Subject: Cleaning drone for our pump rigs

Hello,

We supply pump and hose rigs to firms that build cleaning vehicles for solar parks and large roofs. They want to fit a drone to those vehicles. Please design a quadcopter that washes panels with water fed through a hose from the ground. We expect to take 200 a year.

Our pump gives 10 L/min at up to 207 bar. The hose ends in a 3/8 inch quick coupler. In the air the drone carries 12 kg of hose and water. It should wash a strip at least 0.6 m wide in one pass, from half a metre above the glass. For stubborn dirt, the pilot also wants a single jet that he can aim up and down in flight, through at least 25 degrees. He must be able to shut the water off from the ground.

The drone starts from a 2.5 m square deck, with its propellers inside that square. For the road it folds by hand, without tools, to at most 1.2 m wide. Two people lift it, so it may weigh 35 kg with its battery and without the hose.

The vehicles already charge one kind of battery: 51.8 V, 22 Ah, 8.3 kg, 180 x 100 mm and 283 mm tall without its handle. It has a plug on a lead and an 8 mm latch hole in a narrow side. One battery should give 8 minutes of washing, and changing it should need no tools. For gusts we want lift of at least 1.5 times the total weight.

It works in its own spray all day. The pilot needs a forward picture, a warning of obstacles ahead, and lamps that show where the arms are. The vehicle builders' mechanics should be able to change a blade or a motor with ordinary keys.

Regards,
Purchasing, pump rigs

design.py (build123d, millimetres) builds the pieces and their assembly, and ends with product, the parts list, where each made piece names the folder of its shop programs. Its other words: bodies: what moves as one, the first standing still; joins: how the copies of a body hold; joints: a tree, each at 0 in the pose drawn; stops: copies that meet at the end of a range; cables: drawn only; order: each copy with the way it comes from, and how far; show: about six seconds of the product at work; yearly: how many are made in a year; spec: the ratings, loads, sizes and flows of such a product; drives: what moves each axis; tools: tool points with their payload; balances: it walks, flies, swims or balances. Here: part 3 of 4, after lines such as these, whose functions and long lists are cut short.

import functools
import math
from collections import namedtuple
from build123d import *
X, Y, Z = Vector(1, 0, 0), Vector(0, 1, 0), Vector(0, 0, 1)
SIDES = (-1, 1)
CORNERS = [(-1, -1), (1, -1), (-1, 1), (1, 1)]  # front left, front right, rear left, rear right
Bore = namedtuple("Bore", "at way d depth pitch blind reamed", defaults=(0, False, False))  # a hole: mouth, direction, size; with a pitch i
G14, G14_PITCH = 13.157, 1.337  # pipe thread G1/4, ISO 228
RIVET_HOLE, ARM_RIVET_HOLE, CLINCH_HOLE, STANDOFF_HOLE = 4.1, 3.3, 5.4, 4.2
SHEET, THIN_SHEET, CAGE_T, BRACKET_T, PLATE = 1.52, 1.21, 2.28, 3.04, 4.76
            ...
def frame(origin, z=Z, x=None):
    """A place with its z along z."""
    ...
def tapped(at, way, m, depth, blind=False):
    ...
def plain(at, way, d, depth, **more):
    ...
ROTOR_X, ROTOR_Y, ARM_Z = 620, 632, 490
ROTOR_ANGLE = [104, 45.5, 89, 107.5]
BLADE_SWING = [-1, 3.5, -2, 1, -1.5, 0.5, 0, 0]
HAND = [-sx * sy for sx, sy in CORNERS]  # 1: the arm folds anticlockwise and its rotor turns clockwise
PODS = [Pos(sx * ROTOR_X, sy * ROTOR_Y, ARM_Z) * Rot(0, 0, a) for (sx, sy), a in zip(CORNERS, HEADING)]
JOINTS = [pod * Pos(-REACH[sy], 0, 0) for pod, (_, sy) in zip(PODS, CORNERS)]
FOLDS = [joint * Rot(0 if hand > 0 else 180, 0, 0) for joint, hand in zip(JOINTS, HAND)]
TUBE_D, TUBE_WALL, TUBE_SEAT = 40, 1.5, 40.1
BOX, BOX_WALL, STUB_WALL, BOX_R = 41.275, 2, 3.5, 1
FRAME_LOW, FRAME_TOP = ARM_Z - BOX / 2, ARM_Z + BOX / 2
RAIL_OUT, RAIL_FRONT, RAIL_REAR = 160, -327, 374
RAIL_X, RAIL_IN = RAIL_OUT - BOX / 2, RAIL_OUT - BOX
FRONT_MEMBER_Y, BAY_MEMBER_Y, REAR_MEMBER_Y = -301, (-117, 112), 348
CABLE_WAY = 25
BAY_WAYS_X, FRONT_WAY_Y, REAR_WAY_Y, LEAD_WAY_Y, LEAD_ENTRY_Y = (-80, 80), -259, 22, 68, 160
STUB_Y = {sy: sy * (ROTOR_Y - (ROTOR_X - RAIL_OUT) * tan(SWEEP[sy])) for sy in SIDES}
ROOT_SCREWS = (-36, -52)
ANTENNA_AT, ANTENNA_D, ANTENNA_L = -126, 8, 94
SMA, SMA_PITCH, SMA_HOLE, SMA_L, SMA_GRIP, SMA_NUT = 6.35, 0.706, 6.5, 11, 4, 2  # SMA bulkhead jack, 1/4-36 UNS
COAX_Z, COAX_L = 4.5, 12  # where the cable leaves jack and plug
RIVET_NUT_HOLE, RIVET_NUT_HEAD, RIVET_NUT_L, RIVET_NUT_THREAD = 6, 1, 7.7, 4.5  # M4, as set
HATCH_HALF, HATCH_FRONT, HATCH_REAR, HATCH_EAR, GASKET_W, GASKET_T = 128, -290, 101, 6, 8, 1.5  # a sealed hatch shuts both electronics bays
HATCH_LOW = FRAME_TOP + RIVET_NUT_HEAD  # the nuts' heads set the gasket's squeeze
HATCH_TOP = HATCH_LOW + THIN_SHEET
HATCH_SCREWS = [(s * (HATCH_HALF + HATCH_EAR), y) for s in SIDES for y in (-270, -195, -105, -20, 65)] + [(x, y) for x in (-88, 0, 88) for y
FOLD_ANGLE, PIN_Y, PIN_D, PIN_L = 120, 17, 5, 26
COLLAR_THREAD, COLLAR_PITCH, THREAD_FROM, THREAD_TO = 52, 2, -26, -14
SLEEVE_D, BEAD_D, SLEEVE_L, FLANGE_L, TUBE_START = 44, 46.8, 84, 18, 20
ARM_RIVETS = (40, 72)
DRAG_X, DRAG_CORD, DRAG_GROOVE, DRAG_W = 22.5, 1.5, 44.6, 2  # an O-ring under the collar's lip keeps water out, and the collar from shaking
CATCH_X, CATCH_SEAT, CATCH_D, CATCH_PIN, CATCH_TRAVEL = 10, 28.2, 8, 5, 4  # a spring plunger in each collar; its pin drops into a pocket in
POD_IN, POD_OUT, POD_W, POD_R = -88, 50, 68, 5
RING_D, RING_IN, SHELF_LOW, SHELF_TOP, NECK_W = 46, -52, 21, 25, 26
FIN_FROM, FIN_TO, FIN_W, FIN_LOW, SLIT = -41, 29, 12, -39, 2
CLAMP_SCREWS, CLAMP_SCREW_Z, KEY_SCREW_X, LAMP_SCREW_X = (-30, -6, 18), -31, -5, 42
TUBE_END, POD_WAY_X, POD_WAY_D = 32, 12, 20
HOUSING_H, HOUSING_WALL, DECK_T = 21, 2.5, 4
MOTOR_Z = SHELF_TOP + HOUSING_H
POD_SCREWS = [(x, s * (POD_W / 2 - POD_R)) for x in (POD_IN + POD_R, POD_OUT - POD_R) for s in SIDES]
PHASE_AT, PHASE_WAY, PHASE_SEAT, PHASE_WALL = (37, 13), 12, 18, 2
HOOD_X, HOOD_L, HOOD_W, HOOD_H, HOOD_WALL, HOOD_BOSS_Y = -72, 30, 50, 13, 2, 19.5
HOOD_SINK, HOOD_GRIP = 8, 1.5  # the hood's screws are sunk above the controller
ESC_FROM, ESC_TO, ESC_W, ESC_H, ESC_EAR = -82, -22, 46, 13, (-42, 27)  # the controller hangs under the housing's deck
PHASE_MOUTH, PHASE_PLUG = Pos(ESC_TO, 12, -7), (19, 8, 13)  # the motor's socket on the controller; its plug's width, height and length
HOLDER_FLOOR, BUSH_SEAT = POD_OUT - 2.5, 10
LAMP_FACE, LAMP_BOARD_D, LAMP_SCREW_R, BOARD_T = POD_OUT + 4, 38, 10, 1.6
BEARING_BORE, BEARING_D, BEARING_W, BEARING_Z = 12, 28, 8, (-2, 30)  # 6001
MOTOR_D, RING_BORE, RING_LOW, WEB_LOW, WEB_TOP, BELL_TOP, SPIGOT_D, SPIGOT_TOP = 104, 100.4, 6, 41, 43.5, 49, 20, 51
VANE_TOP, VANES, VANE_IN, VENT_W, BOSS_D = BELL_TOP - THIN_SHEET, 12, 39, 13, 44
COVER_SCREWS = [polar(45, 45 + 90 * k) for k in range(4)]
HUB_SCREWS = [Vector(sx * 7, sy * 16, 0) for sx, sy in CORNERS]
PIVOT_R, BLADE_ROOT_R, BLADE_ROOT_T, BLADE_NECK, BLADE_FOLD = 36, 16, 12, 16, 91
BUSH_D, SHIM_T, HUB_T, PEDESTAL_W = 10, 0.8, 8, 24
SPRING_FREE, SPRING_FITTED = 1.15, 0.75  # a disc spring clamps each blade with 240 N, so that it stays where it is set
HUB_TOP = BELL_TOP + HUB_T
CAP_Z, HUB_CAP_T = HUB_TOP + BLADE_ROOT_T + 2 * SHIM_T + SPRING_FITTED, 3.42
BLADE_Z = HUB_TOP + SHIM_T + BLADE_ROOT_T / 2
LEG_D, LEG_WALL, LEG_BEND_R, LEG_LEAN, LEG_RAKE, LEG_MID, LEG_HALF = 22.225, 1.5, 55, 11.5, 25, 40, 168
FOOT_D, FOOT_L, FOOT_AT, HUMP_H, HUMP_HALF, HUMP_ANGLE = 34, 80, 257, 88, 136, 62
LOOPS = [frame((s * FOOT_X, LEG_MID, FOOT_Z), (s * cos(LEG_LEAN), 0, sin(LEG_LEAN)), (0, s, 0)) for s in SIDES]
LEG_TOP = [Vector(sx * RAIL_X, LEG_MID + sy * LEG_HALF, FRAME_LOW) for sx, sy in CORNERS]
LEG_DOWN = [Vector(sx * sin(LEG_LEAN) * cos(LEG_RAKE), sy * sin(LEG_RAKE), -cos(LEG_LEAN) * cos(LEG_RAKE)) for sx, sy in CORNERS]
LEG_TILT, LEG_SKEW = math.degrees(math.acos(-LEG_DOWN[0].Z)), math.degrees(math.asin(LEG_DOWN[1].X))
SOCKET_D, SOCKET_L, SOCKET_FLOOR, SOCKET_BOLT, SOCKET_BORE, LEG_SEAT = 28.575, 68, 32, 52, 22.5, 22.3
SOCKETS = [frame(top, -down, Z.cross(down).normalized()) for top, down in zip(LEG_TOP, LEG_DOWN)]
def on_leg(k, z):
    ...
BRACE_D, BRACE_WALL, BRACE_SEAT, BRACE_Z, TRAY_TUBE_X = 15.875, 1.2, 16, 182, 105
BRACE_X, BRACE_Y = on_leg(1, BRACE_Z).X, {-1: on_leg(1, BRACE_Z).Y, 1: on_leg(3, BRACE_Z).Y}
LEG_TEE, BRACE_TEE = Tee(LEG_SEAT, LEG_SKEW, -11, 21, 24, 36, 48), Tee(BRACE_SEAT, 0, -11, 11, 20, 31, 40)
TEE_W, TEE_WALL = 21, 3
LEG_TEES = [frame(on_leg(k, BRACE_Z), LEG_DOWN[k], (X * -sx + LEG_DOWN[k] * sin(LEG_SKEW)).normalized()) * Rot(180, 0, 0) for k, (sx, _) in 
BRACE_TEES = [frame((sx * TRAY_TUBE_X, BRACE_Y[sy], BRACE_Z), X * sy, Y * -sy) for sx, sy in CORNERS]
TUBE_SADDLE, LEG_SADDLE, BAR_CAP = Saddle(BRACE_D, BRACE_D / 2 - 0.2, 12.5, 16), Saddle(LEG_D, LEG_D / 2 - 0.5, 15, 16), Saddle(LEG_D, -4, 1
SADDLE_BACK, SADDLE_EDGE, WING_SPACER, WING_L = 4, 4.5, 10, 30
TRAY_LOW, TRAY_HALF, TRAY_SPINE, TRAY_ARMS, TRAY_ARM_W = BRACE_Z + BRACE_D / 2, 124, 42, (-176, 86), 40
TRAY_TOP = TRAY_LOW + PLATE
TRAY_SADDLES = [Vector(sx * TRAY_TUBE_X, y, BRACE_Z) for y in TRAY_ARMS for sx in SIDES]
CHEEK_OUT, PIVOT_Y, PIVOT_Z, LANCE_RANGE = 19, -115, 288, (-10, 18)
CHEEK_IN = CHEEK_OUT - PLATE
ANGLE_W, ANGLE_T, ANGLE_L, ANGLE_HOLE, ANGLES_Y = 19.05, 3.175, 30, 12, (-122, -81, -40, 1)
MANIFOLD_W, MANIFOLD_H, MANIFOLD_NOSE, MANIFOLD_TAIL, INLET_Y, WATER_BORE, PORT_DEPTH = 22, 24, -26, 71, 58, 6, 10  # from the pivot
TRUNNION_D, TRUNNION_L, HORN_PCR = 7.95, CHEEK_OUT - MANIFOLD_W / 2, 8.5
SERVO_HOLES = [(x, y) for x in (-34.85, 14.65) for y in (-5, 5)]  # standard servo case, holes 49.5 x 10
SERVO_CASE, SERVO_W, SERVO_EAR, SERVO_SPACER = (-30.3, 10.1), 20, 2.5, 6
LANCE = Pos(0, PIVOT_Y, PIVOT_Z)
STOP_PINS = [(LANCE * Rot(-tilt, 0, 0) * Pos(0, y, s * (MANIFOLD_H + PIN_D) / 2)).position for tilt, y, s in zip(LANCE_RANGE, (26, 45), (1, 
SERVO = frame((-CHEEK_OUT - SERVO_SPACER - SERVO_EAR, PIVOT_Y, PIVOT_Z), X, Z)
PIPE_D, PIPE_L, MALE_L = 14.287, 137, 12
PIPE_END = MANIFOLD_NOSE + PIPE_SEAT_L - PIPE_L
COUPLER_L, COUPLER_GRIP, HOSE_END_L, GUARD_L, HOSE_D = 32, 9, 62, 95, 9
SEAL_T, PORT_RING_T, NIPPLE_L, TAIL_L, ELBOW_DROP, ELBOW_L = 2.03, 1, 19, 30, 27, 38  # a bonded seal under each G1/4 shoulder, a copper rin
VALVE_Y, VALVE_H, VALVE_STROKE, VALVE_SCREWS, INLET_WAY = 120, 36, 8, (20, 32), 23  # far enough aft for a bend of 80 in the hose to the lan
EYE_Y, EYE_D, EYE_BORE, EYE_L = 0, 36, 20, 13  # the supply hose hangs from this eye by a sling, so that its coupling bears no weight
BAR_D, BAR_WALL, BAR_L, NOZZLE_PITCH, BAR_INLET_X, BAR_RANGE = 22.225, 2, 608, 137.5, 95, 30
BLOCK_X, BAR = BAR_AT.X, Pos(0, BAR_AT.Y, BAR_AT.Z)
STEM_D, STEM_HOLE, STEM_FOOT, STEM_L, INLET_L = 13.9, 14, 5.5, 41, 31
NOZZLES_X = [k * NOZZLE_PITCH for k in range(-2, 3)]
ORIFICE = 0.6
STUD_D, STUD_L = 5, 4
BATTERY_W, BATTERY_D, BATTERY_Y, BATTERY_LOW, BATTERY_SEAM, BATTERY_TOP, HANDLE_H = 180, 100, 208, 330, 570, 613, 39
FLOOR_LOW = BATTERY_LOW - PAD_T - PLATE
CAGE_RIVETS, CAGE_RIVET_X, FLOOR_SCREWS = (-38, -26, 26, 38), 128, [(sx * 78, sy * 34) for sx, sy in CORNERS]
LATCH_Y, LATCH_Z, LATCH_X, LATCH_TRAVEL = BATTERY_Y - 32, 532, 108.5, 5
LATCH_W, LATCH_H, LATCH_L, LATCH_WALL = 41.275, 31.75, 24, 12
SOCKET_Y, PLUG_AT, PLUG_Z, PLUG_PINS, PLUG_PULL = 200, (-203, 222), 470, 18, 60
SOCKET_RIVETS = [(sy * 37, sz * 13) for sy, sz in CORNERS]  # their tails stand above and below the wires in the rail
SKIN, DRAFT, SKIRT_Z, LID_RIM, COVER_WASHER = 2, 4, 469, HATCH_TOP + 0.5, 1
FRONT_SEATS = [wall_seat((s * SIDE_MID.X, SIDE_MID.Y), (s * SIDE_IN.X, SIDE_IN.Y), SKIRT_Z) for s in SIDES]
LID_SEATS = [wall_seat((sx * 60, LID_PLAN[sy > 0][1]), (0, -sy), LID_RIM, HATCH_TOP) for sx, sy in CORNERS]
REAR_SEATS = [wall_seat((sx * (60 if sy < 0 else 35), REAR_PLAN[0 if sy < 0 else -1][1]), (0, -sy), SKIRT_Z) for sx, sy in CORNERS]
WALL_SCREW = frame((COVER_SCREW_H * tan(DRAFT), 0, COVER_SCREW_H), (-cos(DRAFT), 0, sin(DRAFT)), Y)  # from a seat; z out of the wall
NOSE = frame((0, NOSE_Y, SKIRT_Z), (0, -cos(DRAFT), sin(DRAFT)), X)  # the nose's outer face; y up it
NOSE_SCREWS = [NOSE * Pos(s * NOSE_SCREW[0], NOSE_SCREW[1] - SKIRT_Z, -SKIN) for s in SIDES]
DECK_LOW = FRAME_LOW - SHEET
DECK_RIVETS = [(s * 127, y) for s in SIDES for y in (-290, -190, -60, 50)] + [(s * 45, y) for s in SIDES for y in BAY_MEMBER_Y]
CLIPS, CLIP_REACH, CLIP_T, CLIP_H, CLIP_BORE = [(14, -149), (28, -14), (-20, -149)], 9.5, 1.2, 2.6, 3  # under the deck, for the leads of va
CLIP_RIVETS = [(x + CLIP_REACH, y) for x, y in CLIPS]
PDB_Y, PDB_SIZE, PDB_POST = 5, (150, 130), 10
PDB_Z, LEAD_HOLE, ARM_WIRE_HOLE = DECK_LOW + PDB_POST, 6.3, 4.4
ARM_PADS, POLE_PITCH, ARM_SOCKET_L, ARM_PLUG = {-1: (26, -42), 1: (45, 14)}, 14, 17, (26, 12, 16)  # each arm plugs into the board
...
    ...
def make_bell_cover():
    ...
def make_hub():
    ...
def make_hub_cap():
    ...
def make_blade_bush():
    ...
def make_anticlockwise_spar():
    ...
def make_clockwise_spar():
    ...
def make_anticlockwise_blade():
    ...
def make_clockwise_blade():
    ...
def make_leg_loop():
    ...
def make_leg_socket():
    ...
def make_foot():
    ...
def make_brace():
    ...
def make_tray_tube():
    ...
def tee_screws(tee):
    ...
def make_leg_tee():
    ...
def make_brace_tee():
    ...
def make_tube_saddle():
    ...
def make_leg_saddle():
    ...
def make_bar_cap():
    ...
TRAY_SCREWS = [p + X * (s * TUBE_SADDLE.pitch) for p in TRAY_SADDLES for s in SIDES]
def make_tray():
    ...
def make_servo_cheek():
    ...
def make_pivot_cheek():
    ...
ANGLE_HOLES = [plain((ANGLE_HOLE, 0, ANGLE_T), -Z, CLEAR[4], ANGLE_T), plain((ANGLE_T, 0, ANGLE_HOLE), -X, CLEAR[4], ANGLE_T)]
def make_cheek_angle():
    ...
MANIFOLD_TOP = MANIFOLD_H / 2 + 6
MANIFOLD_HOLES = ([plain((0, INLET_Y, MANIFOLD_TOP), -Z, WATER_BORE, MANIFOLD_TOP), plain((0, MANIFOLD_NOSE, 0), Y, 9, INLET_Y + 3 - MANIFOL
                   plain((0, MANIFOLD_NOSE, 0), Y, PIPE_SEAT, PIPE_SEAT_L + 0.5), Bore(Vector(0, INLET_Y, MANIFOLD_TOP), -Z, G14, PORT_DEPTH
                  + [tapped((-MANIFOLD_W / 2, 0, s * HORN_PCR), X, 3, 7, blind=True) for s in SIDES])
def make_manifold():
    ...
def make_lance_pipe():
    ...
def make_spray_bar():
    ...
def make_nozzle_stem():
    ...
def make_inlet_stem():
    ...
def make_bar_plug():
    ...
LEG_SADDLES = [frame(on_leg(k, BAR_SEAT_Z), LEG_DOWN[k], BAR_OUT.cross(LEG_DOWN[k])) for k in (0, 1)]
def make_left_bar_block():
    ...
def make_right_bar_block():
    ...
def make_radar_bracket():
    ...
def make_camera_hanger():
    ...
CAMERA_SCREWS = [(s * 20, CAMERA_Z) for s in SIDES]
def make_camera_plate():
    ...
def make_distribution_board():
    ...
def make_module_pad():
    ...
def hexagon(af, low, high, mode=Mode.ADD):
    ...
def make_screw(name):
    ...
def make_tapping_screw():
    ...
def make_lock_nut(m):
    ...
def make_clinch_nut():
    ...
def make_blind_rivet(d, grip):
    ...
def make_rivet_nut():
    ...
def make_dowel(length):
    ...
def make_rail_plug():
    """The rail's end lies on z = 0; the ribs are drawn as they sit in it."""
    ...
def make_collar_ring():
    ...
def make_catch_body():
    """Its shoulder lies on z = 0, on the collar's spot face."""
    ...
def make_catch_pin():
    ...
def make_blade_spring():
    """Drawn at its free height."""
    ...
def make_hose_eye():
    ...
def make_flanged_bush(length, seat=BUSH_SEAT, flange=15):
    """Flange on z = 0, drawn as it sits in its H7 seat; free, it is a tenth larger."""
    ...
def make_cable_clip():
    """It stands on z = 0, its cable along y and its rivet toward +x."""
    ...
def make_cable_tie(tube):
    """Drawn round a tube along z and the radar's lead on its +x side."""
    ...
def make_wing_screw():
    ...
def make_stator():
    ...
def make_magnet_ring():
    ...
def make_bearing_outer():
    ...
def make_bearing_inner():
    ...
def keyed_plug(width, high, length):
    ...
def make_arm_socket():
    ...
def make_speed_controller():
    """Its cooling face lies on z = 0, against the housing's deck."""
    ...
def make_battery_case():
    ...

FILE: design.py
def make_battery_cap():
    with BuildPart() as cap:
        with BuildSketch(Plane.XY.offset(BATTERY_SEAM)):
            RectangleRounded(BATTERY_W, BATTERY_D, 6)
        extrude(amount=BATTERY_TOP - BATTERY_SEAM)
        chamfer(cap.edges().group_by(Axis.Z)[-1], 2)
        block((-48, 48), (-BATTERY_D, BATTERY_D), (BATTERY_TOP - 5, BATTERY_TOP), Mode.SUBTRACT)
        for s in SIDES:
            block((-76, 76), (s * (BATTERY_D / 2 - 1.5), s * BATTERY_D), (BATTERY_SEAM + 6, BATTERY_TOP), Mode.SUBTRACT)
            block((s * (BATTERY_W / 2 - 1.5), s * BATTERY_W), (-38, 38), (BATTERY_SEAM + 6, BATTERY_TOP - 20), Mode.SUBTRACT)
        with Locations(*[(x, -30, BATTERY_TOP - 5) for x in (-30, -8, 4, 16, 28)]):  # button and charge lamps
            Cylinder(3.5, 2)
    return cap.part


def make_battery_handle():
    with BuildPart() as handle:
        with BuildSketch(Plane.XZ):
            with BuildLine():
                ThreePointArc((-78, 0), (0, HANDLE_H), (78, 0))
                ThreePointArc((-71, 0), (0, HANDLE_H - 5), (71, 0))
                Line((-78, 0), (-71, 0))
                Line((71, 0), (78, 0))
            make_face()
        extrude(amount=40, both=True)
        half = [(85, 22), (85, 38), (25, 11)]
        fork = half + [(-x, y) for x, y in half[::-1]] + [(-40, 0)]
        extrude(outline(fork + [(-x, -y) for x, y in fork]), amount=HANDLE_H + 1, dir=Z, mode=Mode.INTERSECT)
    return handle.part


def make_power_socket():
    x, y = PLUG_AT[0] + RAIL_OUT, PLUG_AT[1] - SOCKET_Y
    with BuildPart() as socket:
        block((-28, 0), (-26, 30), (-22, 21))
        fillet(socket.edges().filter_by(Axis.X), 3)
        block((-SHEET, 0), (-44, 44), (-19, 19))
        block((x - 8, -20), (y - 14, y + 14), (-46, PLUG_Z - ARM_Z))
        block((x - 5.1, x + 5.1), (y - 11.1, y + 11.1), (PLUG_Z - ARM_Z - PLUG_PINS - 1, PLUG_Z - ARM_Z), Mode.SUBTRACT)
        with Locations(*[(-14 + sx * 8, 2 + sy * 20, 21) for sx, sy in CORNERS]):
            Cylinder(3, 4)
        drill([plain((0, *p), -X, RIVET_HOLE, 2) for p in SOCKET_RIVETS])
    return socket.part


def make_power_plug():
    with BuildPart() as plug:
        with BuildSketch():
            RectangleRounded(22, 34, 6)
        extrude(amount=22)
        with BuildSketch(Plane.XY.offset(22)):
            RectangleRounded(22, 34, 6)
        with BuildSketch(Plane.XY.offset(40)):
            RectangleRounded(18, 20, 8)
        loft()
        block((-5, 5), (-11, 11), (-PLUG_PINS, 0))
    return plug.part


def make_plunger_body():
    with BuildPart() as body:
        add(rod(10, -17, 0))
        hexagon(13, 0, 6)
        Cylinder(2.55, 40, mode=Mode.SUBTRACT)
    return body.part


def make_plunger_nut():
    with BuildPart() as nut:
        hexagon(16, 0, 5)
        Cylinder(5, 15, mode=Mode.SUBTRACT)
    return nut.part


def make_plunger_pin():
    with BuildPart() as pin:
        revolve(half_section([(5, -17 - LATCH_TRAVEL), (5, 6), (13, 6), (13, 17), (21, 21), (21, 24), (16, 26)]), Axis.Z)
        split(bisect_by=Plane((0, -1.5, -17 - LATCH_TRAVEL), z_dir=(0, -1, 1)))  # the battery pushes it back by this bevel
    return pin.part


def make_servo_case():
    with BuildPart() as case:
        block(SERVO_CASE, (-SERVO_W / 2, SERVO_W / 2), (-26.7, 10))
        fillet(case.edges().filter_by(Axis.Z), 1)
        block((-37.35, 17.15), (-SERVO_W / 2, SERVO_W / 2), (0, SERVO_EAR))
        add(rod(13, 10, 11.6))
        drill([plain((x, y, SERVO_EAR), -Z, 4.4, SERVO_EAR) for x, y in SERVO_HOLES] + [plain((0, 0, 11.6), -Z, 6, 6)])
    return case.part


def make_servo_horn():
    return turned([(9, 12.1), (9, 14), (22, 14), (22, 16.5)], [(5.9, 12.1), (5.9, 15.4), (3.2, 15.4), (3.2, 16.5)], holes=[plain((s * HORN_PCR, 0, 16.5), -Z, 3.1, 2.6) for s in SIDES])


PLUG_NOSE = [(11.9, -16), (11.9, -8), (9.5, -7), (9.5, -5), (11.9, -4), (11.9, 0)]  # 1/4 in quick plug, with the groove for the locking balls


def make_coupler():
    """Quarter-inch quick coupler: G1/4 female at z = 0."""
    with BuildPart() as coupler:
        revolve(half_section([(15, 0), (15, 12), (19, 13), (19, 18), (17.5, 19), (17.5, 22), (19, 23), (19, COUPLER_L - 2), (16, COUPLER_L)]), Axis.Z)
        hexagon(17, 0, 10)
        drill([plain((0, 0, 0), Z, G14, COUPLER_GRIP + PORT_RING_T), plain((0, 0, 0), Z, WATER_BORE, COUPLER_L)])
        revolve(half_section([(d, COUPLER_L + z) for d, z in PLUG_NOSE]), Axis.Z, mode=Mode.SUBTRACT)
    return coupler.part


def make_nozzle():
    with BuildPart() as nozzle:
        revolve(half_section([*PLUG_NOSE, (15, 0), (15, 4), (22, 7), (22, 12), (20, 13)], [(5, -16), (5, 7), (ORIFICE, 8), (ORIFICE, 13)]), Axis.Z)
        block((-12, 12), (-2, 2), (10, 13), Mode.SUBTRACT)
    return nozzle.part


def make_hose_end():
    with BuildPart() as end:
        revolve(half_section([*PLUG_NOSE, (11.9, 12), (16, 14), (16, 26), (14, 27), (15, 30), (15, HOSE_END_L - 12), (13, HOSE_END_L - 12), (13, HOSE_END_L - 4), (14, HOSE_END_L - 4), (14, HOSE_END_L)]), Axis.Z)
        hexagon(17, 3, 10)
        Cylinder(WATER_BORE / 2, 4 * HOSE_END_L, mode=Mode.SUBTRACT)
    return end.part


def make_bend_guard():
    return turned([(17, -12), (17, 10), (13, GUARD_L)], [(13, -12), (13, -4), (14, -4), (14, 0), (HOSE_D + 0.4, 0), (HOSE_D + 0.4, GUARD_L)])


def port_stud(high):
    """A G1/4 stud under a collar for its bonded seal, and a hexagon above, in the piece that is being built."""
    revolve(half_section([(G14, -COUPLER_GRIP - SEAL_T), (G14, 0), (21.5, 0), (21.5, 1.5)]), Axis.Z)
    hexagon(19, 1.5, high)


def make_hose_nipple():
    with BuildPart() as nipple:
        port_stud(7)
        add(rod(G14, 0, NIPPLE_L))
        Cylinder(WATER_BORE / 2, 3 * NIPPLE_L, mode=Mode.SUBTRACT)
    return nipple.part


def make_swivel_nut():
    """A crimped hose end whose G1/4 nut turns by itself."""
    with BuildPart() as nut:
        revolve(half_section([(16, 0), (16, 13), (10, 13), (10, 15), (14, 15), (14, TAIL_L - 2), (11, TAIL_L)]), Axis.Z)
        hexagon(17, 0, 10)
        drill([plain((0, 0, 0), Z, G14, COUPLER_GRIP + PORT_RING_T), plain((0, 0, 0), Z, WATER_BORE, TAIL_L)])
    return nut.part


def make_inlet_plug():
    """A swivel elbow, with its quick plug along x."""
    with BuildPart() as elbow:
        port_stud(14)
        add(rod(18, 14, ELBOW_DROP + 10))
        add(frame(Z * ELBOW_DROP, X) * turned(QUICK_PLUG))
        drill([plain(Z * ELBOW_DROP, -Z, WATER_BORE, 2 * ELBOW_DROP), plain((ELBOW_L, 0, ELBOW_DROP), -X, WATER_BORE + 2, ELBOW_L + 4)])
    return elbow.part


def make_seal_lip():
    with BuildPart() as lip:
        revolve(outline([(6.87, 0.6), (7.2, -0.3), (7.5, -0.3), (8.1, 0), (8.1, SEAL_T), (7.5, SEAL_T + 0.3), (7.2, SEAL_T + 0.3), (6.87, SEAL_T - 0.6)], Plane.XZ), Axis.Z)
    return lip.part


QUICK_PLUG = [(16, 0), (16, 16), (14, 18), (14, 24), (11.5, 25), (11.5, 28), (14, 29), (14, ELBOW_L - 1), (12, ELBOW_L)]
VALVE_HOLES = [Bore(Vector(0, 0, 0), Z, G14, PORT_DEPTH, G14_PITCH), Bore(Vector(0, 0, VALVE_H), -Z, G14, PORT_DEPTH, G14_PITCH)] + [tapped((0, y, 0), Z, 4, 8) for y in VALVE_SCREWS]


def make_valve_body():
    with BuildPart() as valve:
        block((-12, 12), (-14, 38), (0, VALVE_H))
        fillet(valve.edges().filter_by(Axis.Z), 2)
        add(frame((0, 38, VALVE_H / 2), Y) * rod(30, 0, 36))
        drill(VALVE_HOLES + [plain((0, 0, 0), Z, WATER_BORE, VALVE_H), plain((0, -5, VALVE_H / 2), Y, 9, 54 + VALVE_STROKE)])
    return valve.part


def make_radar():
    w, deep, high = RADAR_SIZE
    with BuildPart() as radar:
        block((-w / 2 + 2, w / 2 - 2), (-deep, 0), (-high / 2, high / 2))
        chamfer(radar.edges().group_by(Axis.Y)[0], 1.5)
        with BuildSketch(Plane.XZ):
            with GridLocations(w - 5, high - 3, 2, 2):
                Circle(3.5)
        extrude(amount=deep - 3)
        drill([tapped((x, 0, z - RADAR_Z), -Y, 4, 8) for x, z in RADAR_SCREWS])
    return radar.part


def make_camera():
    w, high, deep = CAMERA_SIZE
    with BuildPart() as camera:
        with BuildSketch(Plane.XZ):
            SlotOverall(w, high)
        extrude(amount=deep)
        fillet(camera.edges().group_by(Axis.Y)[0], 3)
        drill([plain((x, -deep, 0), Y, d, 3) for x, d in ((-LAMP_X, 20), (0, 10), (LAMP_X, 20))] + [tapped((x, 0, 0), -Y, 4, 8) for x, _ in CAMERA_SCREWS])
    return camera.part


def make_antenna():
    """Its SMA plug screws on from z = 0 down."""
    return turned([(ANTENNA_D - 3, -ANTENNA_L), (ANTENNA_D - 1, 2 - ANTENNA_L), (ANTENNA_D, -14), (9, -12), (9, 0), (SMA, 0), (SMA, -SMA_GRIP), (0.9, -SMA_GRIP), (0.9, 2 - SMA_GRIP)])


def make_antenna_socket():
    """An angled SMA bulkhead jack: its shoulder on z = 0, its cable crimped on toward -x."""
    with BuildPart() as socket:
        add(rod(SMA, -SMA_L, 0))
        hexagon(8, 0, 7)
        add(frame(Z * COAX_Z, -X) * rod(3.5, 0, COAX_L))
        drill([plain(Z * -SMA_L, Z, 0.9, 3)])  # the centre contact
    return socket.part


def make_antenna_nut():
    with BuildPart() as nut:
        hexagon(8, -SMA_NUT, 0)
        Cylinder(SMA / 2, 3 * SMA_NUT, mode=Mode.SUBTRACT)
    return nut.part


def make_antenna_plug():
    with BuildPart() as plug:
        hexagon(8, 0, 6)
        add(rod(3.5, 0, COAX_L))
        drill([plain((0, 0, 0), Z, SMA, SMA_GRIP)])
    return plug.part


def make_signal_plug():
    return turned([(10, 0), (10, 9), (9, 10), (9, 18), (6, SIGNAL_PLUG_L)], holes=[plain((0, 0, 0), Z, 8, SIGNAL_GRIP), plain((0, 0, 0), Z, 4, SIGNAL_PLUG_L)])


def make_module(name):
    w, deep, high = MODULES[name][1]
    with BuildPart() as module:
        with BuildSketch():
            RectangleRounded(w, deep, 3)
        extrude(amount=high)
        chamfer(module.edges().group_by(Axis.Z)[-1], 1.5)
        for place, d, _, length in MODULE_SOCKETS[name]:
            add(place * rod(d, 0, length))
    return module.part


def make_grommet(hole, wall, leads=()):
    """The panel lies under z = 0, and the tapered lip snaps through it. With leads (x, y, diameter) it has a skin, which they pierce."""
    (bore, flange), tip = {12: (8, 16), 20: (15, 25), 25: (19, 31)}[hole], -wall - 2
    with BuildPart() as grommet:
        add(turned([(hole - 1, tip), (hole + 2, -wall - 0.5), (hole + 2, -wall), (hole, -wall), (hole, 0), (flange, 0), (flange, 1.2), (flange - 1.6, 2)],
                   [(bore + 1, tip), (bore, tip + 0.5), (bore, 1.5), (bore + 1, 2)]))
        if leads:
            add(rod(bore + 1, 0.6, 1.4))
            drill([plain((x, y, 2), -Z, d, 2) for x, y, d in leads])
    return grommet.part


# ================================================================ places
def seats(places, points, up=Z):
    """Screw or rivet seats at the points of each place, their heads toward up."""
    return [place * frame(point, up) for place in places for point in points]


def both_sides(places, stations, y):
    return [place * frame((x, s * y, 0), Y * s) for place in places for x in stations for s in SIDES]


HOME = [Location()]

CATCHES = [fold * frame((CATCH_X, -CATCH_SEAT, 0), -Y) for fold in FOLDS]
MOTORS = [pod * Pos(0, 0, MOTOR_Z) for pod in PODS]
ROTORS = [Pos(motor.position) * Rot(0, 0, a) for motor, a in zip(MOTORS, ROTOR_ANGLE)]
PIVOTS = [rotor * Rot(0, 0, a) * Pos(PIVOT_R, 0, 0) for rotor in ROTORS for a in (0, 180)]
BLADE_SEATS = [pivot * Pos(0, 0, BLADE_Z) * Rot(0, 0, swing) for pivot, swing in zip(PIVOTS, BLADE_SWING)]
ANTICLOCKWISE, CLOCKWISE = ([seat for k, seat in enumerate(BLADE_SEATS) if HAND[k // 2] == hand] for hand in SIDES)
LAMPS = [pod * frame((0, 0, 0), X, Y) for pod in PODS]
COVER_SEATS = FRONT_SEATS + LID_SEATS + REAR_SEATS
CAGE_SIDES = [Pos(0, BATTERY_Y, 0) * Rot(0, 0, a) for a in (180, 0)]
BATTERY = Pos(0, BATTERY_Y, 0)
POWER_SOCKET = Pos(-RAIL_OUT, SOCKET_Y, ARM_Z)
TEES = [(place, LEG_TEE) for place in LEG_TEES] + [(place, BRACE_TEE) for place in BRACE_TEES]
ANGLES = [Pos(s * CHEEK_OUT, y, TRAY_TOP) * Rot(0, 0, 90 - 90 * s) for s in SIDES for y in ANGLES_Y]
VALVE = Pos(0, VALVE_Y, TRAY_TOP) * Rot(0, 0, 180)
BAR_SEATS = [BAR * Pos(s * BLOCK_X, 0, 0) for s in SIDES]
WING_SEATS = [seat * Pos(0, s * BAR_CAP.pitch, BAR_D / 2 + SADDLE_BACK) for seat in BAR_SEATS for s in SIDES]
STEMS = [BAR * frame((x, 0, -STEM_FOOT), -Z, X) for x in NOZZLES_X]
BAR_INLET = BAR * Pos(BAR_INLET_X, 0, STEM_FOOT)
LANCE_TIP = LANCE * frame((0, PIPE_END + COUPLER_GRIP, 0), -Y, X)
LANCE_INLET = LANCE * Pos(0, INLET_Y, MANIFOLD_TOP)
PORTS = [VALVE * Pos(0, 0, VALVE_H), LANCE_INLET, frame(VALVE.position, -Z, Y)]  # the valve's outlet, the manifold, the valve's inlet
*NIPPLES, ELBOW = (port * Pos(0, 0, SEAL_T) for port in PORTS)
HOSE_NUTS = [nipple * Pos(0, 0, NIPPLE_L - COUPLER_GRIP) for nipple in NIPPLES] + [BAR_INLET * Pos(0, 0, INLET_L - COUPLER_GRIP)]
COUPLERS = [stem * Pos(0, 0, STEM_L - COUPLER_GRIP) for stem in STEMS]
CONTROLLERS = [motor * Pos(0, 0, -DECK_T) for motor in MOTORS]
ARM_SOCKETS = [Pos(sx * ARM_PADS[sy][0], PDB_Y + ARM_PADS[sy][1], PDB_Z + BOARD_T) * Rot(0, 0, 90 - 90 * sx) for sx, sy in CORNERS]
CAMERA = Pos(0, CAMERA_Y, CAMERA_Z)
GPS = Pos(0, GPS_Y, HATCH_TOP)
ANTENNA = JOINTS[1] * Pos(ANTENNA_AT, 0, -BOX / 2)
LEG_TIES = [frame(on_leg(1, z), LEG_DOWN[1], (LEG_DOWN[1] * sin(LEG_SKEW) - X).normalized()) for z in (355, 232)]
BRACE_TIE = frame((50, BRACE_Y[-1], BRACE_Z), -X, Z)
FRAME_WAYS = ([("Left rail-1", (-RAIL_X, LEAD_ENTRY_Y, FRAME_LOW), Z), ("Left rail-1", (-RAIL_IN, LEAD_WAY_Y, ARM_Z), -X)]
              + [(rail, (s * RAIL_IN, y, ARM_Z), X * s) for rail, s in (("Left rail-1", -1), ("Right rail-1", 1)) for y in (FRONT_WAY_Y, REAR_WAY_Y)]
              + [("Bay member-1", (x, BAY_MEMBER_Y[0] - s * BOX / 2, ARM_Z), Y * s) for x in BAY_WAYS_X for s in SIDES])  # tube, mouth, way in
STUB_WAYS = [(("Left rail-1", "Right rail-1")[sx > 0], (sx * (RAIL_OUT - BOX_WALL), STUB_Y[sy] - sy, ARM_Z), X * sx) for sx, sy in CORNERS]
MODULE_AT = {name: Pos(*at, FRAME_LOW + (0 if name in COOLED else MODULE_PAD)) for name, (at, _) in MODULES.items()}
SIGNAL_PLUGS, RADIO_PLUG = {lead: MODULE_AT["Flight controller"] * place for lead, place in FC_SOCKETS.items()}, MODULE_AT["Receiver"] * RADIO_SOCKET
# Screws in metal go in with threadlocker, but for those of the covers, which bear on rubber washers. The collars' threads, lips and catches are greased
SCREWS = {"Root screw": "ISO4762 M5x10", "Clamp screw": "ISO4762 M4x12", "Key screw": "ISO7380 M4x8", "Pod screw": "ISO7380 M4x25", "Base screw": "ISO7380 M4x12", "Controller screw": "ISO7380 M3x6",
          "Lamp screw": "ISO7380 M3x6", "Bell screw": "ISO7380 M3x6", "Shaft screw": "ISO7380 M6x12", "Hub screw": "ISO4762 M4x16", "Blade bolt": "ISO4762 M6x25", "Leg bolt": "ISO7380 M8x55",
          "Socket bolt": "ISO7380 M5x35", "Tee bolt": "ISO7380 M4x30", "Saddle screw": "ISO7380 M4x12", "Block screw": "ISO4762 M4x35", "Angle screw": "ISO7380 M4x8", "Servo screw": "ISO4762 M4x12",
          "Horn screw": "ISO7380 M3x8", "Sensor screw": "ISO7380 M4x8", "Valve screw": "ISO7380 M4x10", "Floor screw": "ISO7380 M4x8", "Board screw": "ISO7380 M3x8", "Cover screw": "ISO7380 M4x8",
          "Nose screw": "ISO7380 M4x8", "Hatch screw": "ISO7380 M4x10"}


def copies(shape, places):
    return [place * shape for place in places]


def screws(name, places):
    return copies(make_screw(SCREWS[name]), places)


if __name__ == "__main__":
    assembly = Compound(children=[
        Pos(-RAIL_X, 0, ARM_Z) * make_left_rail(),  # Left rail-1
        Pos(RAIL_X, 0, ARM_Z) * make_right_rail(),  # Right rail-1
        Pos(0, FRONT_MEMBER_Y, ARM_Z) * make_front_member(),  # Front member-1
        Pos(0, BAY_MEMBER_Y[0], ARM_Z) * make_bay_member(),  # Bay member-1
        Pos(0, BAY_MEMBER_Y[1], ARM_Z) * make_bulkhead_member(),  # Bulkhead member-1
        Pos(0, REAR_MEMBER_Y, ARM_Z) * make_rear_member(),  # Rear member-1
        *copies(make_crush_sleeve(), [Pos(top + Z * BOX) for top in LEG_TOP]),  # Crush sleeve
        *copies(make_rail_plug(), [frame((sx * RAIL_X, RAIL_REAR if sy > 0 else RAIL_FRONT, ARM_Z), Y * sy, X) for sx, sy in CORNERS]),  # Rail plug
        FOLDS[0] * make_front_stub(),  # Front stub-1
        FOLDS[1] * make_antenna_stub(),  # Antenna stub-1
        *copies(make_rear_stub(), FOLDS[2:]),  # Rear stub
        Location() * make_deck(),  # Deck-1
        *copies(make_cover_bracket(), FRONT_SEATS + LID_SEATS),  # Cover bracket
        *copies(make_tail_bracket(), REAR_SEATS),  # Tail bracket
        *copies(make_clinch_nut(), seats([seat * WALL_SCREW for seat in COVER_SEATS] + NOSE_SCREWS, [(0, 0, -SKIN - 0.1 - SHEET)], -Z)
                + seats(HOME, [(s * HANGER_X, CAMERA_Y + SHEET + BRACKET_T, z) for s in SIDES for z in HANGER_SCREWS], Y)),  # Clinch nut
        *copies(make_blind_rivet(4, BOX_WALL + SHEET), seats(HOME, [(*p, DECK_LOW) for p in DECK_RIVETS], -Z) + seats(HOME, [p + Z * SHEET for p in BRACKET_RIVETS])
                + seats([POWER_SOCKET], [(-SHEET, *p) for p in SOCKET_RIVETS], -X)),  # Frame rivet
        *copies(make_blind_rivet(4, BOX_WALL + CAGE_T), seats(HOME, [p + Z * CAGE_T for p in CAGE_RIVET_SPOTS[:4] + CAGE_RIVET_SPOTS[6:]])),  # Cage rivet
        *copies(make_blind_rivet(4, BOX_WALL + SHEET + BRACKET_T), seats(HOME, [(*p, DECK_LOW - BRACKET_T) for p in HANGER_RIVET_SPOTS], -Z)),  # Hanger rivet
        *copies(make_blind_rivet(4, BOX_WALL + CAGE_T + PLATE), seats(HOME, [p + Z * (CAGE_T + PLATE) for p in CAGE_RIVET_SPOTS[4:6]])),  # Latch rivet
        *copies(make_cable_clip(), [frame((*p, DECK_LOW), -Z, X) for p in CLIPS]),  # Cable clip
        *copies(make_blind_rivet(4, SHEET + CLIP_H), seats(HOME, [(*p, DECK_LOW - CLIP_H) for p in CLIP_RIVETS], -Z)),  # Clip rivet
        *copies(make_cage_side(), CAGE_SIDES),  # Cage side
        Pos(0, BATTERY_Y, FLOOR_LOW) * make_cage_floor(),  # Cage floor-1
        Pos(0, BATTERY_Y, FLOOR_LOW + PLATE) * make_battery_pad(),  # Battery pad-1
        *screws("Floor screw", seats([BATTERY], [(*p, FLOOR_LOW - CAGE_T) for p in FLOOR_SCREWS], -Z)),  # Floor screw
        LATCH * make_latch_bracket(),  # Latch bracket-1
        frame((LATCH_X, LATCH_Y, LATCH_Z), X, Y) * make_plunger_body(),  # Latch body-1
        frame((LATCH_X, LATCH_Y, LATCH_Z), X, Y) * make_plunger_pin(),  # Latch pin-1
        frame((LATCH_X - LATCH_WALL, LATCH_Y, LATCH_Z), -X, Y) * make_plunger_nut(),  # Latch nut-1
        BATTERY * make_battery_case(),  # Battery case-1
        BATTERY * make_battery_cap(),  # Battery cap-1
        BATTERY * Pos(0, 0, BATTERY_TOP) * make_battery_handle(),  # Battery handle-1
        POWER_SOCKET * make_power_socket(),  # Power socket-1
        Pos(*PLUG_AT, PLUG_Z) * make_power_plug(),  # Power plug-1
        # covers
        *copies(make_rivet_nut(), seats(HOME, [(*p, FRAME_TOP) for p in HATCH_SCREWS], -Z)),  # Hatch nut
        Pos(0, 0, HATCH_LOW - GASKET_T) * make_hatch_gasket(),  # Hatch gasket-1
        Pos(0, 0, HATCH_LOW) * make_bay_hatch(),  # Bay hatch-1
        *screws("Hatch screw", [Pos(*p, HATCH_TOP) for p in HATCH_SCREWS]),  # Hatch screw
        *copies(rod(4, 0, 10), [Pos(*p, HATCH_LOW) for p in HATCH_STUDS]),  # Hatch stud
        *copies(make_lock_nut(4), [Pos(*p, HATCH_TOP + SHEET) for p in HATCH_STUDS]),  # Bracket nut
        Pos(*HATCH_WAY, HATCH_TOP) * make_grommet(HATCH_WAY_D, THIN_SHEET, [(0, 0, 3)]),  # Hatch grommet-1
        Location() * make_front_canopy(),  # Front canopy-1
        NOSE * Pos(0, 0, -2 * SKIN) * make_nose_panel(),  # Nose panel-1
        Location() * make_bay_lid(),  # Bay lid-1
        Location() * make_rear_canopy(),  # Rear canopy-1
        *copies(rod(8, 0, COVER_WASHER, 4), [seat * WALL_SCREW for seat in COVER_SEATS]),  # Cover washer
        *screws("Cover screw", [seat * WALL_SCREW * Pos(0, 0, COVER_WASHER) for seat in COVER_SEATS]),  # Cover screw
        *screws("Nose screw", NOSE_SCREWS),  # Nose screw
        # electronics
        *copies(rod(STANDOFF_HOLE, 0, PDB_POST, 3), [Pos(*p, DECK_LOW) for p in STANDOFFS]),  # Standoff
        Pos(0, PDB_Y, PDB_Z) * make_distribution_board(),  # Distribution board-1
        *screws("Board screw", [Pos(*p, PDB_Z + BOARD_T) for p in STANDOFFS]),  # Board screw
        *copies(make_arm_socket(), ARM_SOCKETS),  # Arm socket
        *copies(keyed_plug(*ARM_PLUG), [socket * ARM_MOUTH for socket in ARM_SOCKETS]),  # Arm plug
        *copies(make_module_pad(), [MODULE_AT["Flight controller"] * Pos(0, 0, -MODULE_PAD), GPS]),  # Module pad
        MODULE_AT["Flight controller"] * make_module("Flight controller"),  # Flight controller-1
        MODULE_AT["Power module"] * make_module("Power module"),  # Power module-1
        MODULE_AT["Receiver"] * make_module("Receiver"),  # Receiver-1
        GPS * Pos(0, 0, MODULE_PAD) * turned([(54, 0), (54, 10), (44, 15)]),  # Satellite antenna-1
        *copies(make_signal_plug(), SIGNAL_PLUGS.values()),  # Signal plug
        RADIO_PLUG * make_antenna_plug(),  # Antenna plug-1
        ANTENNA * Pos(0, 0, STUB_WALL) * make_antenna_socket(),  # Antenna socket-1
        ANTENNA * make_antenna_nut(),  # Antenna nut-1
        ANTENNA * Pos(0, 0, STUB_WALL - SMA_L + SMA_GRIP) * make_antenna(),  # Rod antenna-1
        Pos(*DECK_WAY, FRAME_LOW) * make_grommet(DECK_WAY_D, SHEET, DECK_LEADS.values()),  # Deck grommet-1
        *copies(make_grommet(CABLE_WAY, BOX_WALL), [frame(at, -inward) for _, at, inward in FRAME_WAYS + STUB_WAYS]),  # Frame grommet
        *copies(make_camera_hanger(), [Pos(s * HANGER_X, 0, 0) for s in SIDES]),  # Camera hanger
        frame((0, CAMERA_Y + SHEET, 0), -Y, X) * make_camera_plate(),  # Camera plate-1
        CAMERA * make_camera(),  # Camera-1
        *copies(turned([(20, -3), (20, 0), (14, 1.5)]), seats([CAMERA], [(s * LAMP_X, -CAMERA_SIZE[2], 0) for s in SIDES], -Y)),  # Camera lamp
        Location() * make_radar_bracket(),  # Radar bracket-1
        Pos(0, RADAR_Y, RADAR_Z) * make_radar(),  # Radar-1
        *screws("Sensor screw", seats(HOME, [(x, RADAR_Y + BRACKET_T, z) for x, z in RADAR_SCREWS] + [(x, CAMERA_Y + SHEET, z) for x, z in CAMERA_SCREWS], Y)
                + seats(HOME, [(s * HANGER_X, CAMERA_Y, z) for s in SIDES for z in HANGER_SCREWS], -Y)),  # Sensor screw
        *copies(make_cable_tie(LEG_D), LEG_TIES),  # Leg tie
        BRACE_TIE * make_cable_tie(BRACE_D),  # Brace tie-1
        # arms
        *copies(make_hinge_root(), FOLDS),  # Hinge root
        *screws("Root screw", [joint * frame((x, 0, s * BOX / 2), Z * s) for joint in JOINTS for s in SIDES for x in ROOT_SCREWS]),  # Root screw
        *copies(make_dowel(PIN_L), [fold * Pos(0, PIN_Y, -PIN_L / 2) for fold in FOLDS]),  # Hinge pin
        *copies(make_hinge_sleeve(), FOLDS),  # Hinge sleeve
        *copies(make_collar_ring(), seats(JOINTS, [(DRAG_X, 0, 0)], X)),  # Collar ring
        *copies(make_lock_collar(), FOLDS),  # Lock collar
        *copies(make_catch_body(), CATCHES),  # Catch body
        *copies(make_catch_pin(), CATCHES),  # Catch pin
        *copies(make_arm_tube(-1), JOINTS[:2]),  # Front tube
        *copies(make_arm_tube(1), JOINTS[2:]),  # Rear tube
        *copies(make_blind_rivet(3.2, SLEEVE_D / 2 - TUBE_D / 2 + TUBE_WALL), both_sides(JOINTS, ARM_RIVETS, SLEEVE_D / 2)),  # Arm rivet
        # pods
        *copies(make_pod_clamp(), PODS),  # Pod clamp
        *screws("Clamp screw", seats(PODS, [(x, -FIN_W / 2, CLAMP_SCREW_Z) for x in CLAMP_SCREWS], -Y)),  # Clamp screw
        *screws("Key screw", both_sides(PODS, (KEY_SCREW_X, LAMP_SCREW_X), RING_D / 2)),  # Key screw
        *copies(make_flanged_bush(17, POD_WAY_D, 26), seats(PODS, [(POD_WAY_X, 0, SHELF_TOP)])),  # Wire bush
        *copies(make_speed_controller(), CONTROLLERS),  # Speed controller
        *copies(keyed_plug(*PHASE_PLUG), [place * PHASE_MOUTH for place in CONTROLLERS]),  # Phase plug
        *screws("Controller screw", seats(CONTROLLERS, [(ESC_EAR[0], s * ESC_EAR[1], -2) for s in SIDES], -Z)),  # Controller screw
        *copies(make_controller_housing(), MOTORS),  # Controller housing
        *copies(make_grommet(PHASE_WAY, PHASE_WALL), [motor * frame((*PHASE_AT, -DECK_T), -Z) for motor in MOTORS]),  # Phase grommet
        *screws("Pod screw", seats(PODS, [(*p, SHELF_LOW) for p in POD_SCREWS], -Z)),  # Pod screw
        *copies(make_capacitor_hood(), [motor * Pos(HOOD_X, 0, 0) for motor in MOTORS]),  # Capacitor hood
        *copies(make_tapping_screw(), seats(MOTORS, [(HOOD_X, s * HOOD_BOSS_Y, -HOOD_GRIP) for s in SIDES], -Z)),  # Hood screw
        *copies(make_lamp_holder(), PODS),  # Lamp holder
        *copies(make_flanged_bush(7.5), seats(LAMPS, [(0, 0, HOLDER_FLOOR)], -Z)),  # Lead bush
        *copies(make_lamp_board(), [lamp * Pos(0, 0, LAMP_FACE) for lamp in LAMPS]),  # Lamp board
        *screws("Lamp screw", seats(LAMPS, [(s * LAMP_SCREW_R, 0, LAMP_FACE + BOARD_T) for s in SIDES])),  # Lamp screw
        *copies(make_lamp_cap(), [lamp * Pos(0, 0, POD_OUT + 0.5) for lamp in LAMPS]),  # Lamp cap
        # motors
        *copies(make_motor_base(), MOTORS),  # Motor base
        *screws("Base screw", seats(MOTORS, [p - Z * DECK_T for p in BASE_SCREWS], -Z)),  # Base screw
        *copies(make_stator(), MOTORS),  # Stator
        *copies(make_bearing_outer(), seats(MOTORS, [(0, 0, z) for z in BEARING_Z])),  # Bearing outer ring
        *copies(make_bearing_inner(), seats(MOTORS, [(0, 0, z) for z in BEARING_Z])),  # Bearing inner ring
        *copies(make_bearing_spacer(), MOTORS),  # Bearing spacer
        *copies(make_shaft_spacer(), ROTORS),  # Shaft spacer
        *copies(make_motor_shaft(), ROTORS),  # Motor shaft
        *copies(make_bell(), ROTORS),  # Bell
        *copies(make_flux_ring(), ROTORS),  # Flux ring
        *copies(make_magnet_ring(), ROTORS),  # Magnet ring
        *copies(make_bell_cover(), [rotor * Pos(0, 0, VANE_TOP) for rotor in ROTORS]),  # Bell cover
        *screws("Bell screw", seats(ROTORS, [p + Z * BELL_TOP for p in COVER_SCREWS])),  # Bell screw
        *copies(rod(18, 0, 1.6, 6.4), seats(ROTORS, [(0, 0, SPIGOT_TOP)])),  # Shaft washer
        *screws("Shaft screw", seats(ROTORS, [(0, 0, SPIGOT_TOP + 1.6)])),  # Shaft screw
        # propellers
        *copies(make_hub(), ROTORS),  # Hub
        *screws("Hub screw", seats(ROTORS, [p + Z * HUB_TOP for p in HUB_SCREWS])),  # Hub screw
        *copies(make_blade_bush(), PIVOTS),  # Blade bush
        *copies(rod(24, 0, SHIM_T, BUSH_D + 0.2), seats(PIVOTS, [(0, 0, HUB_TOP), (0, 0, CAP_Z - SPRING_FITTED - SHIM_T)])),  # Blade shim
        *copies(make_blade_spring(), seats(PIVOTS, [(0, 0, CAP_Z - SPRING_FITTED)])),  # Blade spring
        *copies(make_anticlockwise_spar(), ANTICLOCKWISE),  # Anticlockwise spar
        *copies(make_anticlockwise_blade(), ANTICLOCKWISE),  # Anticlockwise blade
        *copies(make_clockwise_spar(), CLOCKWISE),  # Clockwise spar
        *copies(make_clockwise_blade(), CLOCKWISE),  # Clockwise blade
        *copies(make_hub_cap(), [rotor * Pos(0, 0, CAP_Z) for rotor in ROTORS]),  # Hub cap
        *screws("Blade bolt", seats(PIVOTS, [(0, 0, CAP_Z + HUB_CAP_T)])),  # Blade bolt
        # landing gear
        *copies(make_leg_loop(), LOOPS),  # Leg loop
        *copies(make_foot(), seats(LOOPS, [(s * FOOT_AT, 0, 0) for s in SIDES], X)),  # Foot
        *copies(make_leg_socket(), SOCKETS),  # Leg socket
        *screws("Socket bolt", seats(SOCKETS, [(SOCKET_D / 2, 0, -SOCKET_BOLT)], X)),  # Socket bolt
        *copies(make_lock_nut(5), seats(SOCKETS, [(-SOCKET_D / 2, 0, -SOCKET_BOLT)], -X)),  # Socket nut
        *screws("Leg bolt", [Pos(top + Z * (BOX + CAGE_T * (sy > 0))) for top, (_, sy) in zip(LEG_TOP, CORNERS)]),  # Leg bolt
        *copies(make_leg_tee(), LEG_TEES),  # Leg tee
        *copies(make_brace_tee(), BRACE_TEES),  # Brace tee
        *screws("Tee bolt", [place * frame(p - Y * TEE_W / 2, -Y) for place, tee in TEES for p in tee_screws(tee)]),  # Tee bolt
        *copies(make_lock_nut(4), [place * frame(p + Y * TEE_W / 2, Y) for place, tee in TEES for p in tee_screws(tee)]),  # Tee nut
        *copies(make_brace(), [frame((0, BRACE_Y[sy], BRACE_Z), X, way(tee, y=1).cross(X)) for sy, tee in zip(SIDES, LEG_TEES[::2])]),  # Brace
        *copies(make_tray_tube(), [frame((s * TRAY_TUBE_X, LEG_MID, BRACE_Z), Y, -X) for s in SIDES]),  # Tray tube
        *copies(make_tube_saddle(), [frame(p, Y, -X) for p in TRAY_SADDLES] + [frame((0, BRACE_Y[-1], BRACE_Z), X, Y)]),  # Tube saddle
        *screws("Saddle screw", [Pos(p.X, p.Y, TRAY_TOP) for p in TRAY_SCREWS] + [Pos(0, BRACE_Y[-1] + s * TUBE_SADDLE.pitch, TRAY_LOW + BRACKET_T) for s in SIDES]),  # Saddle screw
        # lance holder and valve
        Pos(0, 0, TRAY_LOW) * make_tray(),  # Tray-1
        frame((-CHEEK_OUT, 0, 0), X, Y) * make_servo_cheek(),  # Servo cheek-1
        frame((CHEEK_IN, 0, 0), X, Y) * make_pivot_cheek(),  # Pivot cheek-1
        *copies(make_cheek_angle(), ANGLES),  # Cheek angle
        *copies(make_dowel(2 * CHEEK_OUT - 2), seats(HOME, [p - X * (CHEEK_OUT - 1) for p in STOP_PINS], X)),  # Stop pin
        *screws("Angle screw", [place * frame(hole.at, -hole.way) for hole in ANGLE_HOLES for place in ANGLES]),  # Angle screw
        SERVO * make_servo_case(),  # Servo case-1
        SERVO * rod(5.9, 5.6, 15.4),  # Servo output-1
        SERVO * make_servo_horn(),  # Servo horn-1
        *copies(rod(8, 0, SERVO_SPACER, 4.3), seats([SERVO], [(*p, SERVO_EAR) for p in SERVO_HOLES])),  # Servo spacer
        *screws("Servo screw", seats([SERVO], [(*p, 0) for p in SERVO_HOLES], -Z)),  # Servo screw
        *screws("Horn screw", seats([SERVO], [(s * HORN_PCR, 0, 14) for s in SIDES], -Z)),  # Horn screw
        frame((CHEEK_IN, PIVOT_Y, PIVOT_Z), -X) * make_flanged_bush(5.5),  # Trunnion bush-1
        LANCE * make_manifold(),  # Manifold-1
        LANCE * frame((0, PIPE_END + PIPE_L, 0), -Y) * make_lance_pipe(),  # Lance pipe-1
        LANCE_TIP * make_coupler(),  # Lance coupler-1
        LANCE_TIP * Pos(0, 0, COUPLER_L) * make_hose_end(),  # Hose end-1
        LANCE_TIP * Pos(0, 0, COUPLER_L + HOSE_END_L) * make_bend_guard(),  # Bend guard-1
        VALVE * make_valve_body(),  # Valve body-1
        VALVE * frame((0, -5, VALVE_H / 2), Y) * rod(8.94, 0, 54),  # Valve plunger-1
        *copies(rod(20.57, 0, SEAL_T, 16.2), PORTS),  # Seal ring
        *copies(make_seal_lip(), PORTS),  # Seal lip
        *copies(make_hose_nipple(), NIPPLES),  # Hose nipple
        *copies(rod(11, 0, PORT_RING_T, 7), seats([*HOSE_NUTS, LANCE_TIP, *COUPLERS], [(0, 0, COUPLER_GRIP)])),  # Port ring
        *copies(make_swivel_nut(), HOSE_NUTS[:2]),  # Hose tail
        ELBOW * make_inlet_plug(),  # Inlet plug-1
        *screws("Valve screw", seats([VALVE], [(0, y, -PLATE) for y in VALVE_SCREWS], -Z)),  # Valve screw
        frame((0, EYE_Y, TRAY_LOW), -Z, X) * make_hose_eye(),  # Hose eye-1
        Pos(0, EYE_Y, TRAY_TOP) * make_lock_nut(6),  # Eye nut-1
        # spray bar
        BAR * make_spray_bar(),  # Spray bar-1
        *copies(make_bar_plug(), [BAR * frame((s * BAR_L / 2, 0, 0), X * s) for s in SIDES]),  # Bar plug
        *copies(make_nozzle_stem(), STEMS),  # Nozzle stem
        BAR_INLET * make_inlet_stem(),  # Inlet stem-1
        HOSE_NUTS[2] * make_swivel_nut(),  # Hose nut-1
        BAR_SEATS[1] * rod(STUD_D, BAR_D / 2, BAR_D / 2 + STUD_L),  # Stop stud-1
        *copies(make_coupler(), COUPLERS),  # Nozzle coupler

        *copies(make_nozzle(), [coupler * Pos(0, 0, COUPLER_L) for coupler in COUPLERS]),  # Nozzle
        BAR_SEATS[0] * make_left_bar_block(),  # Left bar block-1
        BAR_SEATS[1] * make_right_bar_block(),  # Right bar block-1
        *copies(make_leg_saddle(), LEG_SADDLES),  # Leg saddle
        *screws("Block screw", seats(LEG_SADDLES, [(s * LEG_SADDLE.pitch, -LEG_D / 2 - SADDLE_BACK, 0) for s in SIDES], -Y)),  # Block screw
        *copies(make_bar_cap(), [seat * frame((0, 0, 0), X, -Y) for seat in BAR_SEATS]),  # Bar cap
        *copies(rod(8, 0, WING_SPACER, 4.3), WING_SEATS),  # Wing spacer
        *copies(make_wing_screw(), [seat * Pos(0, 0, WING_SPACER) for seat in WING_SEATS]),  # Wing screw
    ])


# ================================================================ product
ARMS = ["front left", "front right", "rear left", "rear right"]
ALU, SHEET_ALU, STAINLESS, NYLON = "aluminium 6061-T6", "aluminium 5052-H32", "stainless steel 304", "PA6-GF30"
BLACK, ANODISED, YELLOW = "#1d1e21 paint", "#1d1e21 anodised", "#f5d800 plastic"


def some(name, first, last=None):
    return [f"{name}-{n}" for n in range(first, (last or first) + 1)]


def share(name, k, count=1):
    """The k-th set of count copies."""
    return some(name, k * count + 1, (k + 1) * count)


def one(name, k=0):
    return f"{name}-{k + 1}"


def thread(d, pitch, start, end, male=False):
    return {"male": male, "d": d, "pitch": pitch, "from": Vector(start), "to": Vector(end)}


def threads(holes):
    return [thread(h.d, h.pitch, h.at, h.at + h.way * h.depth) for h in holes if h.pitch]


def pipe_end(start, end):
    return thread(G14, G14_PITCH, (0, 0, start), (0, 0, end), True)


def bought(name, material, finish, grams, **more):
    return {"bought": name, "material": material, "finish": finish, "grams": grams, **more}


MADE = {
    (ALU, BLACK): ["Left rail", "Right rail", "Front member", "Bay member", "Bulkhead member", "Rear member", "Front stub", "Antenna stub", "Rear stub", "Crush sleeve"],
    (ALU, ANODISED): ["Latch bracket", "Lock collar", "Pod clamp", "Controller housing", "Lamp holder", "Motor base", "Bell", "Leg loop", "Leg socket", "Leg tee", "Brace tee", "Brace", "Tray tube",
                      "Tube saddle", "Leg saddle", "Bar cap", "Left bar block", "Right bar block", "Hub cap", "Servo cheek", "Pivot cheek", "Tray", "Cage floor"],
    (ALU, "aluminium"): ["Cheek angle", "Bearing spacer", "Shaft spacer"], ("aluminium 7075-T6", ANODISED): ["Hub", "Hinge root", "Hinge sleeve"],
    (SHEET_ALU, ANODISED): ["Deck", "Bay hatch", "Cover bracket", "Tail bracket", "Cage side", "Bell cover", "Camera hanger", "Camera plate", "Radar bracket"],
    (STAINLESS, "polished stainless steel"): ["Spray bar", "Bar plug", "Nozzle stem", "Inlet stem"], (STAINLESS, BLACK): ["Lance pipe"], ("stainless steel 303", "stainless steel"): ["Motor shaft", "Blade bush"],
    ("mild steel S235", BLACK): ["Flux ring"], ("ASA", YELLOW): ["Front canopy", "Rear canopy", "Nose panel"], ("ASA", "#ecdc45 plastic"): ["Bay lid"],
    (NYLON, "#3e3f41 plastic"): ["Anticlockwise blade", "Clockwise blade", "Anticlockwise spar", "Clockwise spar"], (NYLON, "black plastic"): ["Capacitor hood"], ("PC", "clear"): ["Lamp cap"], ("brass C360", BLACK): ["Manifold"],
    ("foam", "#2a2a2c rubber"): ["Foot", "Battery pad", "Hatch gasket"], ("foam", "grey rubber"): ["Module pad"], ("FR4", "green"): ["Distribution board"], ("FR4", "white"): ["Lamp board"],
}
PIECES = {name: {"folder": name.lower().replace(" ", "_"), "material": material, "finish": finish} for (material, finish), names in MADE.items() for name in names}
for name, planned in {"Hinge root": [thread(COLLAR_THREAD, COLLAR_PITCH, X * THREAD_FROM, X * THREAD_TO, True)] + threads(ROOT_HOLES), "Lock collar": [thread(COLLAR_THREAD, COLLAR_PITCH, X * THREAD_FROM, X * (THREAD_TO + 1))],
                      "Manifold": threads(MANIFOLD_HOLES), "Latch bracket": threads(LATCH_HOLES), "Lance pipe": [pipe_end(PIPE_L - MALE_L, PIPE_L)],
                      "Nozzle stem": [pipe_end(STEM_L - MALE_L, STEM_L)], "Inlet stem": [pipe_end(INLET_L - MALE_L, INLET_L)]}.items():
    PIECES[name]["threads"] = planned
PIECES |= {name: {"bought": size, "finish": "blackened steel" if name == "Nose screw" else "stainless steel"} for name, size in SCREWS.items()}
PIECES |= {name: {"bought": size} for name, size in {"Clinch nut": "CLINCH M4", "Standoff": "STANDOFF M3x10", "Eye nut": "ISO7040 M6", "Hood screw": "TAPPING 2.9x9.5", "Socket nut": "ISO7040 M5",
                                                     "Tee nut": "ISO10511 M4", "Bracket nut": "ISO10511 M4", "Hatch stud": "STUD M4x10", "Collar ring": "ORING 44x1.5",
                                                     "Bearing outer ring": "BEARING 6001", "Bearing inner ring": "BEARING 6001", "Latch nut": "ISO4035 M10x1"}.items()}
PACK, PLUG, LATCH_UNIT = "lithium battery 14S 51.8 V 22 Ah 20C, with management board, fuse, protection and thermistor", "anti-spark plug and socket, 180 A, 350 A peak", "index plunger M10x1, bevelled pin 5 that does not turn, travel 5, with rest position"
MOTOR, SERVO_UNIT = "frameless brushless outrunner motor 95 x 25, 36 slots, 40 poles, 100 KV, 6.25 N m", "waterproof hobby servo standard 65 g, digital, 7.4 V, 3.2 N m"
VALVE_UNIT, JET, FEED = "solenoid valve G1/4, 250 bar, 12 V 10 W, normally shut", "1/4 in quick coupler G1/4 with 25 degree fan nozzle 0.6 mm, 275 bar", "1/4 in quick coupler G1/4 with crimped hose end DN5, 275 bar"
CAMERA_UNIT, FEMALE = "camera with two LED lamps, 12 V 6 W", [thread(G14, G14_PITCH, (0, 0, 0), (0, 0, COUPLER_GRIP))]
ESC_UNIT = "potted field-oriented motor controller 14S, 100 V stages, 80 A, 150 A peak, braking cut off above 63 V, with keyed motor plug and 12 V lamp output"
ARM_CONNECTOR, PIGTAIL = "keyed two-pole plug and board socket, 100 V, 60 A, 120 A peak, with snap-in contacts", "coaxial lead RG316, sealed SMA bulkhead jack with nut to SMA plug, 50 ohm"
CATCH_UNIT = "spring plunger with knob, plain body 8 for bonding in, pin 5, travel 4, with rest position"
BONDED_SEAL, SWIVEL_NUT = "bonded seal G 1/4, 13.74 x 20.57 x 2.03, nitrile, 400 bar", "crimped hose end DN5 with G1/4 swivel nut, 275 bar"
SOCKET_THREADS = {name: [thread(d, pitch, spot(place), spot(place, z=length), True) for place, d, pitch, length in sockets] for name, sockets in MODULE_SOCKETS.items()}
PIECES |= {
    **{f"{name} rivet": bought("blind rivet 4 x 8, dome, aluminium, grip 3 to 5", "aluminium AlMg3.5", "aluminium", 0.7, set=True) for name in ("Frame", "Cage", "Clip")},
    "Hanger rivet": bought("blind rivet 4 x 12, dome, aluminium, grip 6.5 to 8.5", "aluminium AlMg3.5", "aluminium", 0.9, set=True),
    "Latch rivet": bought("steel blind rivet 4 x 16, dome, zinc steel, grip 8.5 to 12", "zinc steel", "zinc steel", 2, set=True),
    "Arm rivet": bought("stainless blind rivet 3.2 x 8, dome, grip 3 to 5", STAINLESS, "stainless steel", 0.8, set=True),  # aluminium would corrode in the carbon
    "Hatch nut": bought("blind rivet nut M4, flat head, sheet 0.5-3, steel", "zinc steel", "zinc steel", 1.4, set=True, threads=[thread(4, 0.7, Z * (RIVET_NUT_L - RIVET_NUT_THREAD), Z * RIVET_NUT_L)]),
    "Rail plug": bought("ribbed end plug for square tube 1 5/8 in, wall 1 to 2.5", "polyethylene", "black plastic", 8),
    "Hinge pin": bought("dowel pin 5 m6 x 26, stainless A4, ISO 2338", "stainless steel 316", "stainless steel", 4), "Stop pin": bought("dowel pin 5 m6 x 36, stainless A4, ISO 2338", "stainless steel 316", "stainless steel", 5.6),
    "Hose eye": bought("eye bolt M6, 75 kg, stainless A2", STAINLESS, "stainless steel", 45, threads=[thread(6, 1, Z * -EYE_L, (0, 0, 0), True)]),
    "Cable clip": bought("nylon P-clip 3 mm, 10 wide, M4, black", "PA6", "black plastic", 0.5, flexible=True),
    **{f"{name} tie": bought("cable tie 3.6 x 140, nylon, 180 N", "PA66", "black plastic", 0.7, flexible=True) for name in ("Leg", "Brace")},
    "Front tube": bought("carbon fibre tube 40 x 37, 402 long, drilled", "carbon fibre", "#28292c plastic", 112), "Rear tube": bought("carbon fibre tube 40 x 37, 472 long, drilled", "carbon fibre", "#28292c plastic", 132),
    "Catch body": bought(CATCH_UNIT, STAINLESS, "stainless steel", 5), "Catch pin": bought(CATCH_UNIT, "steel pin with a PA6 knob", "orange plastic", 5),
    "Stator": bought(MOTOR, "electrical steel and copper", "copper", 610), "Magnet ring": bought(MOTOR, "neodymium", "nickel", 110),
    "Speed controller": bought(ESC_UNIT, "aluminium", "black plastic", 110), "Phase plug": bought(ESC_UNIT, "PA6", "orange plastic", 6),
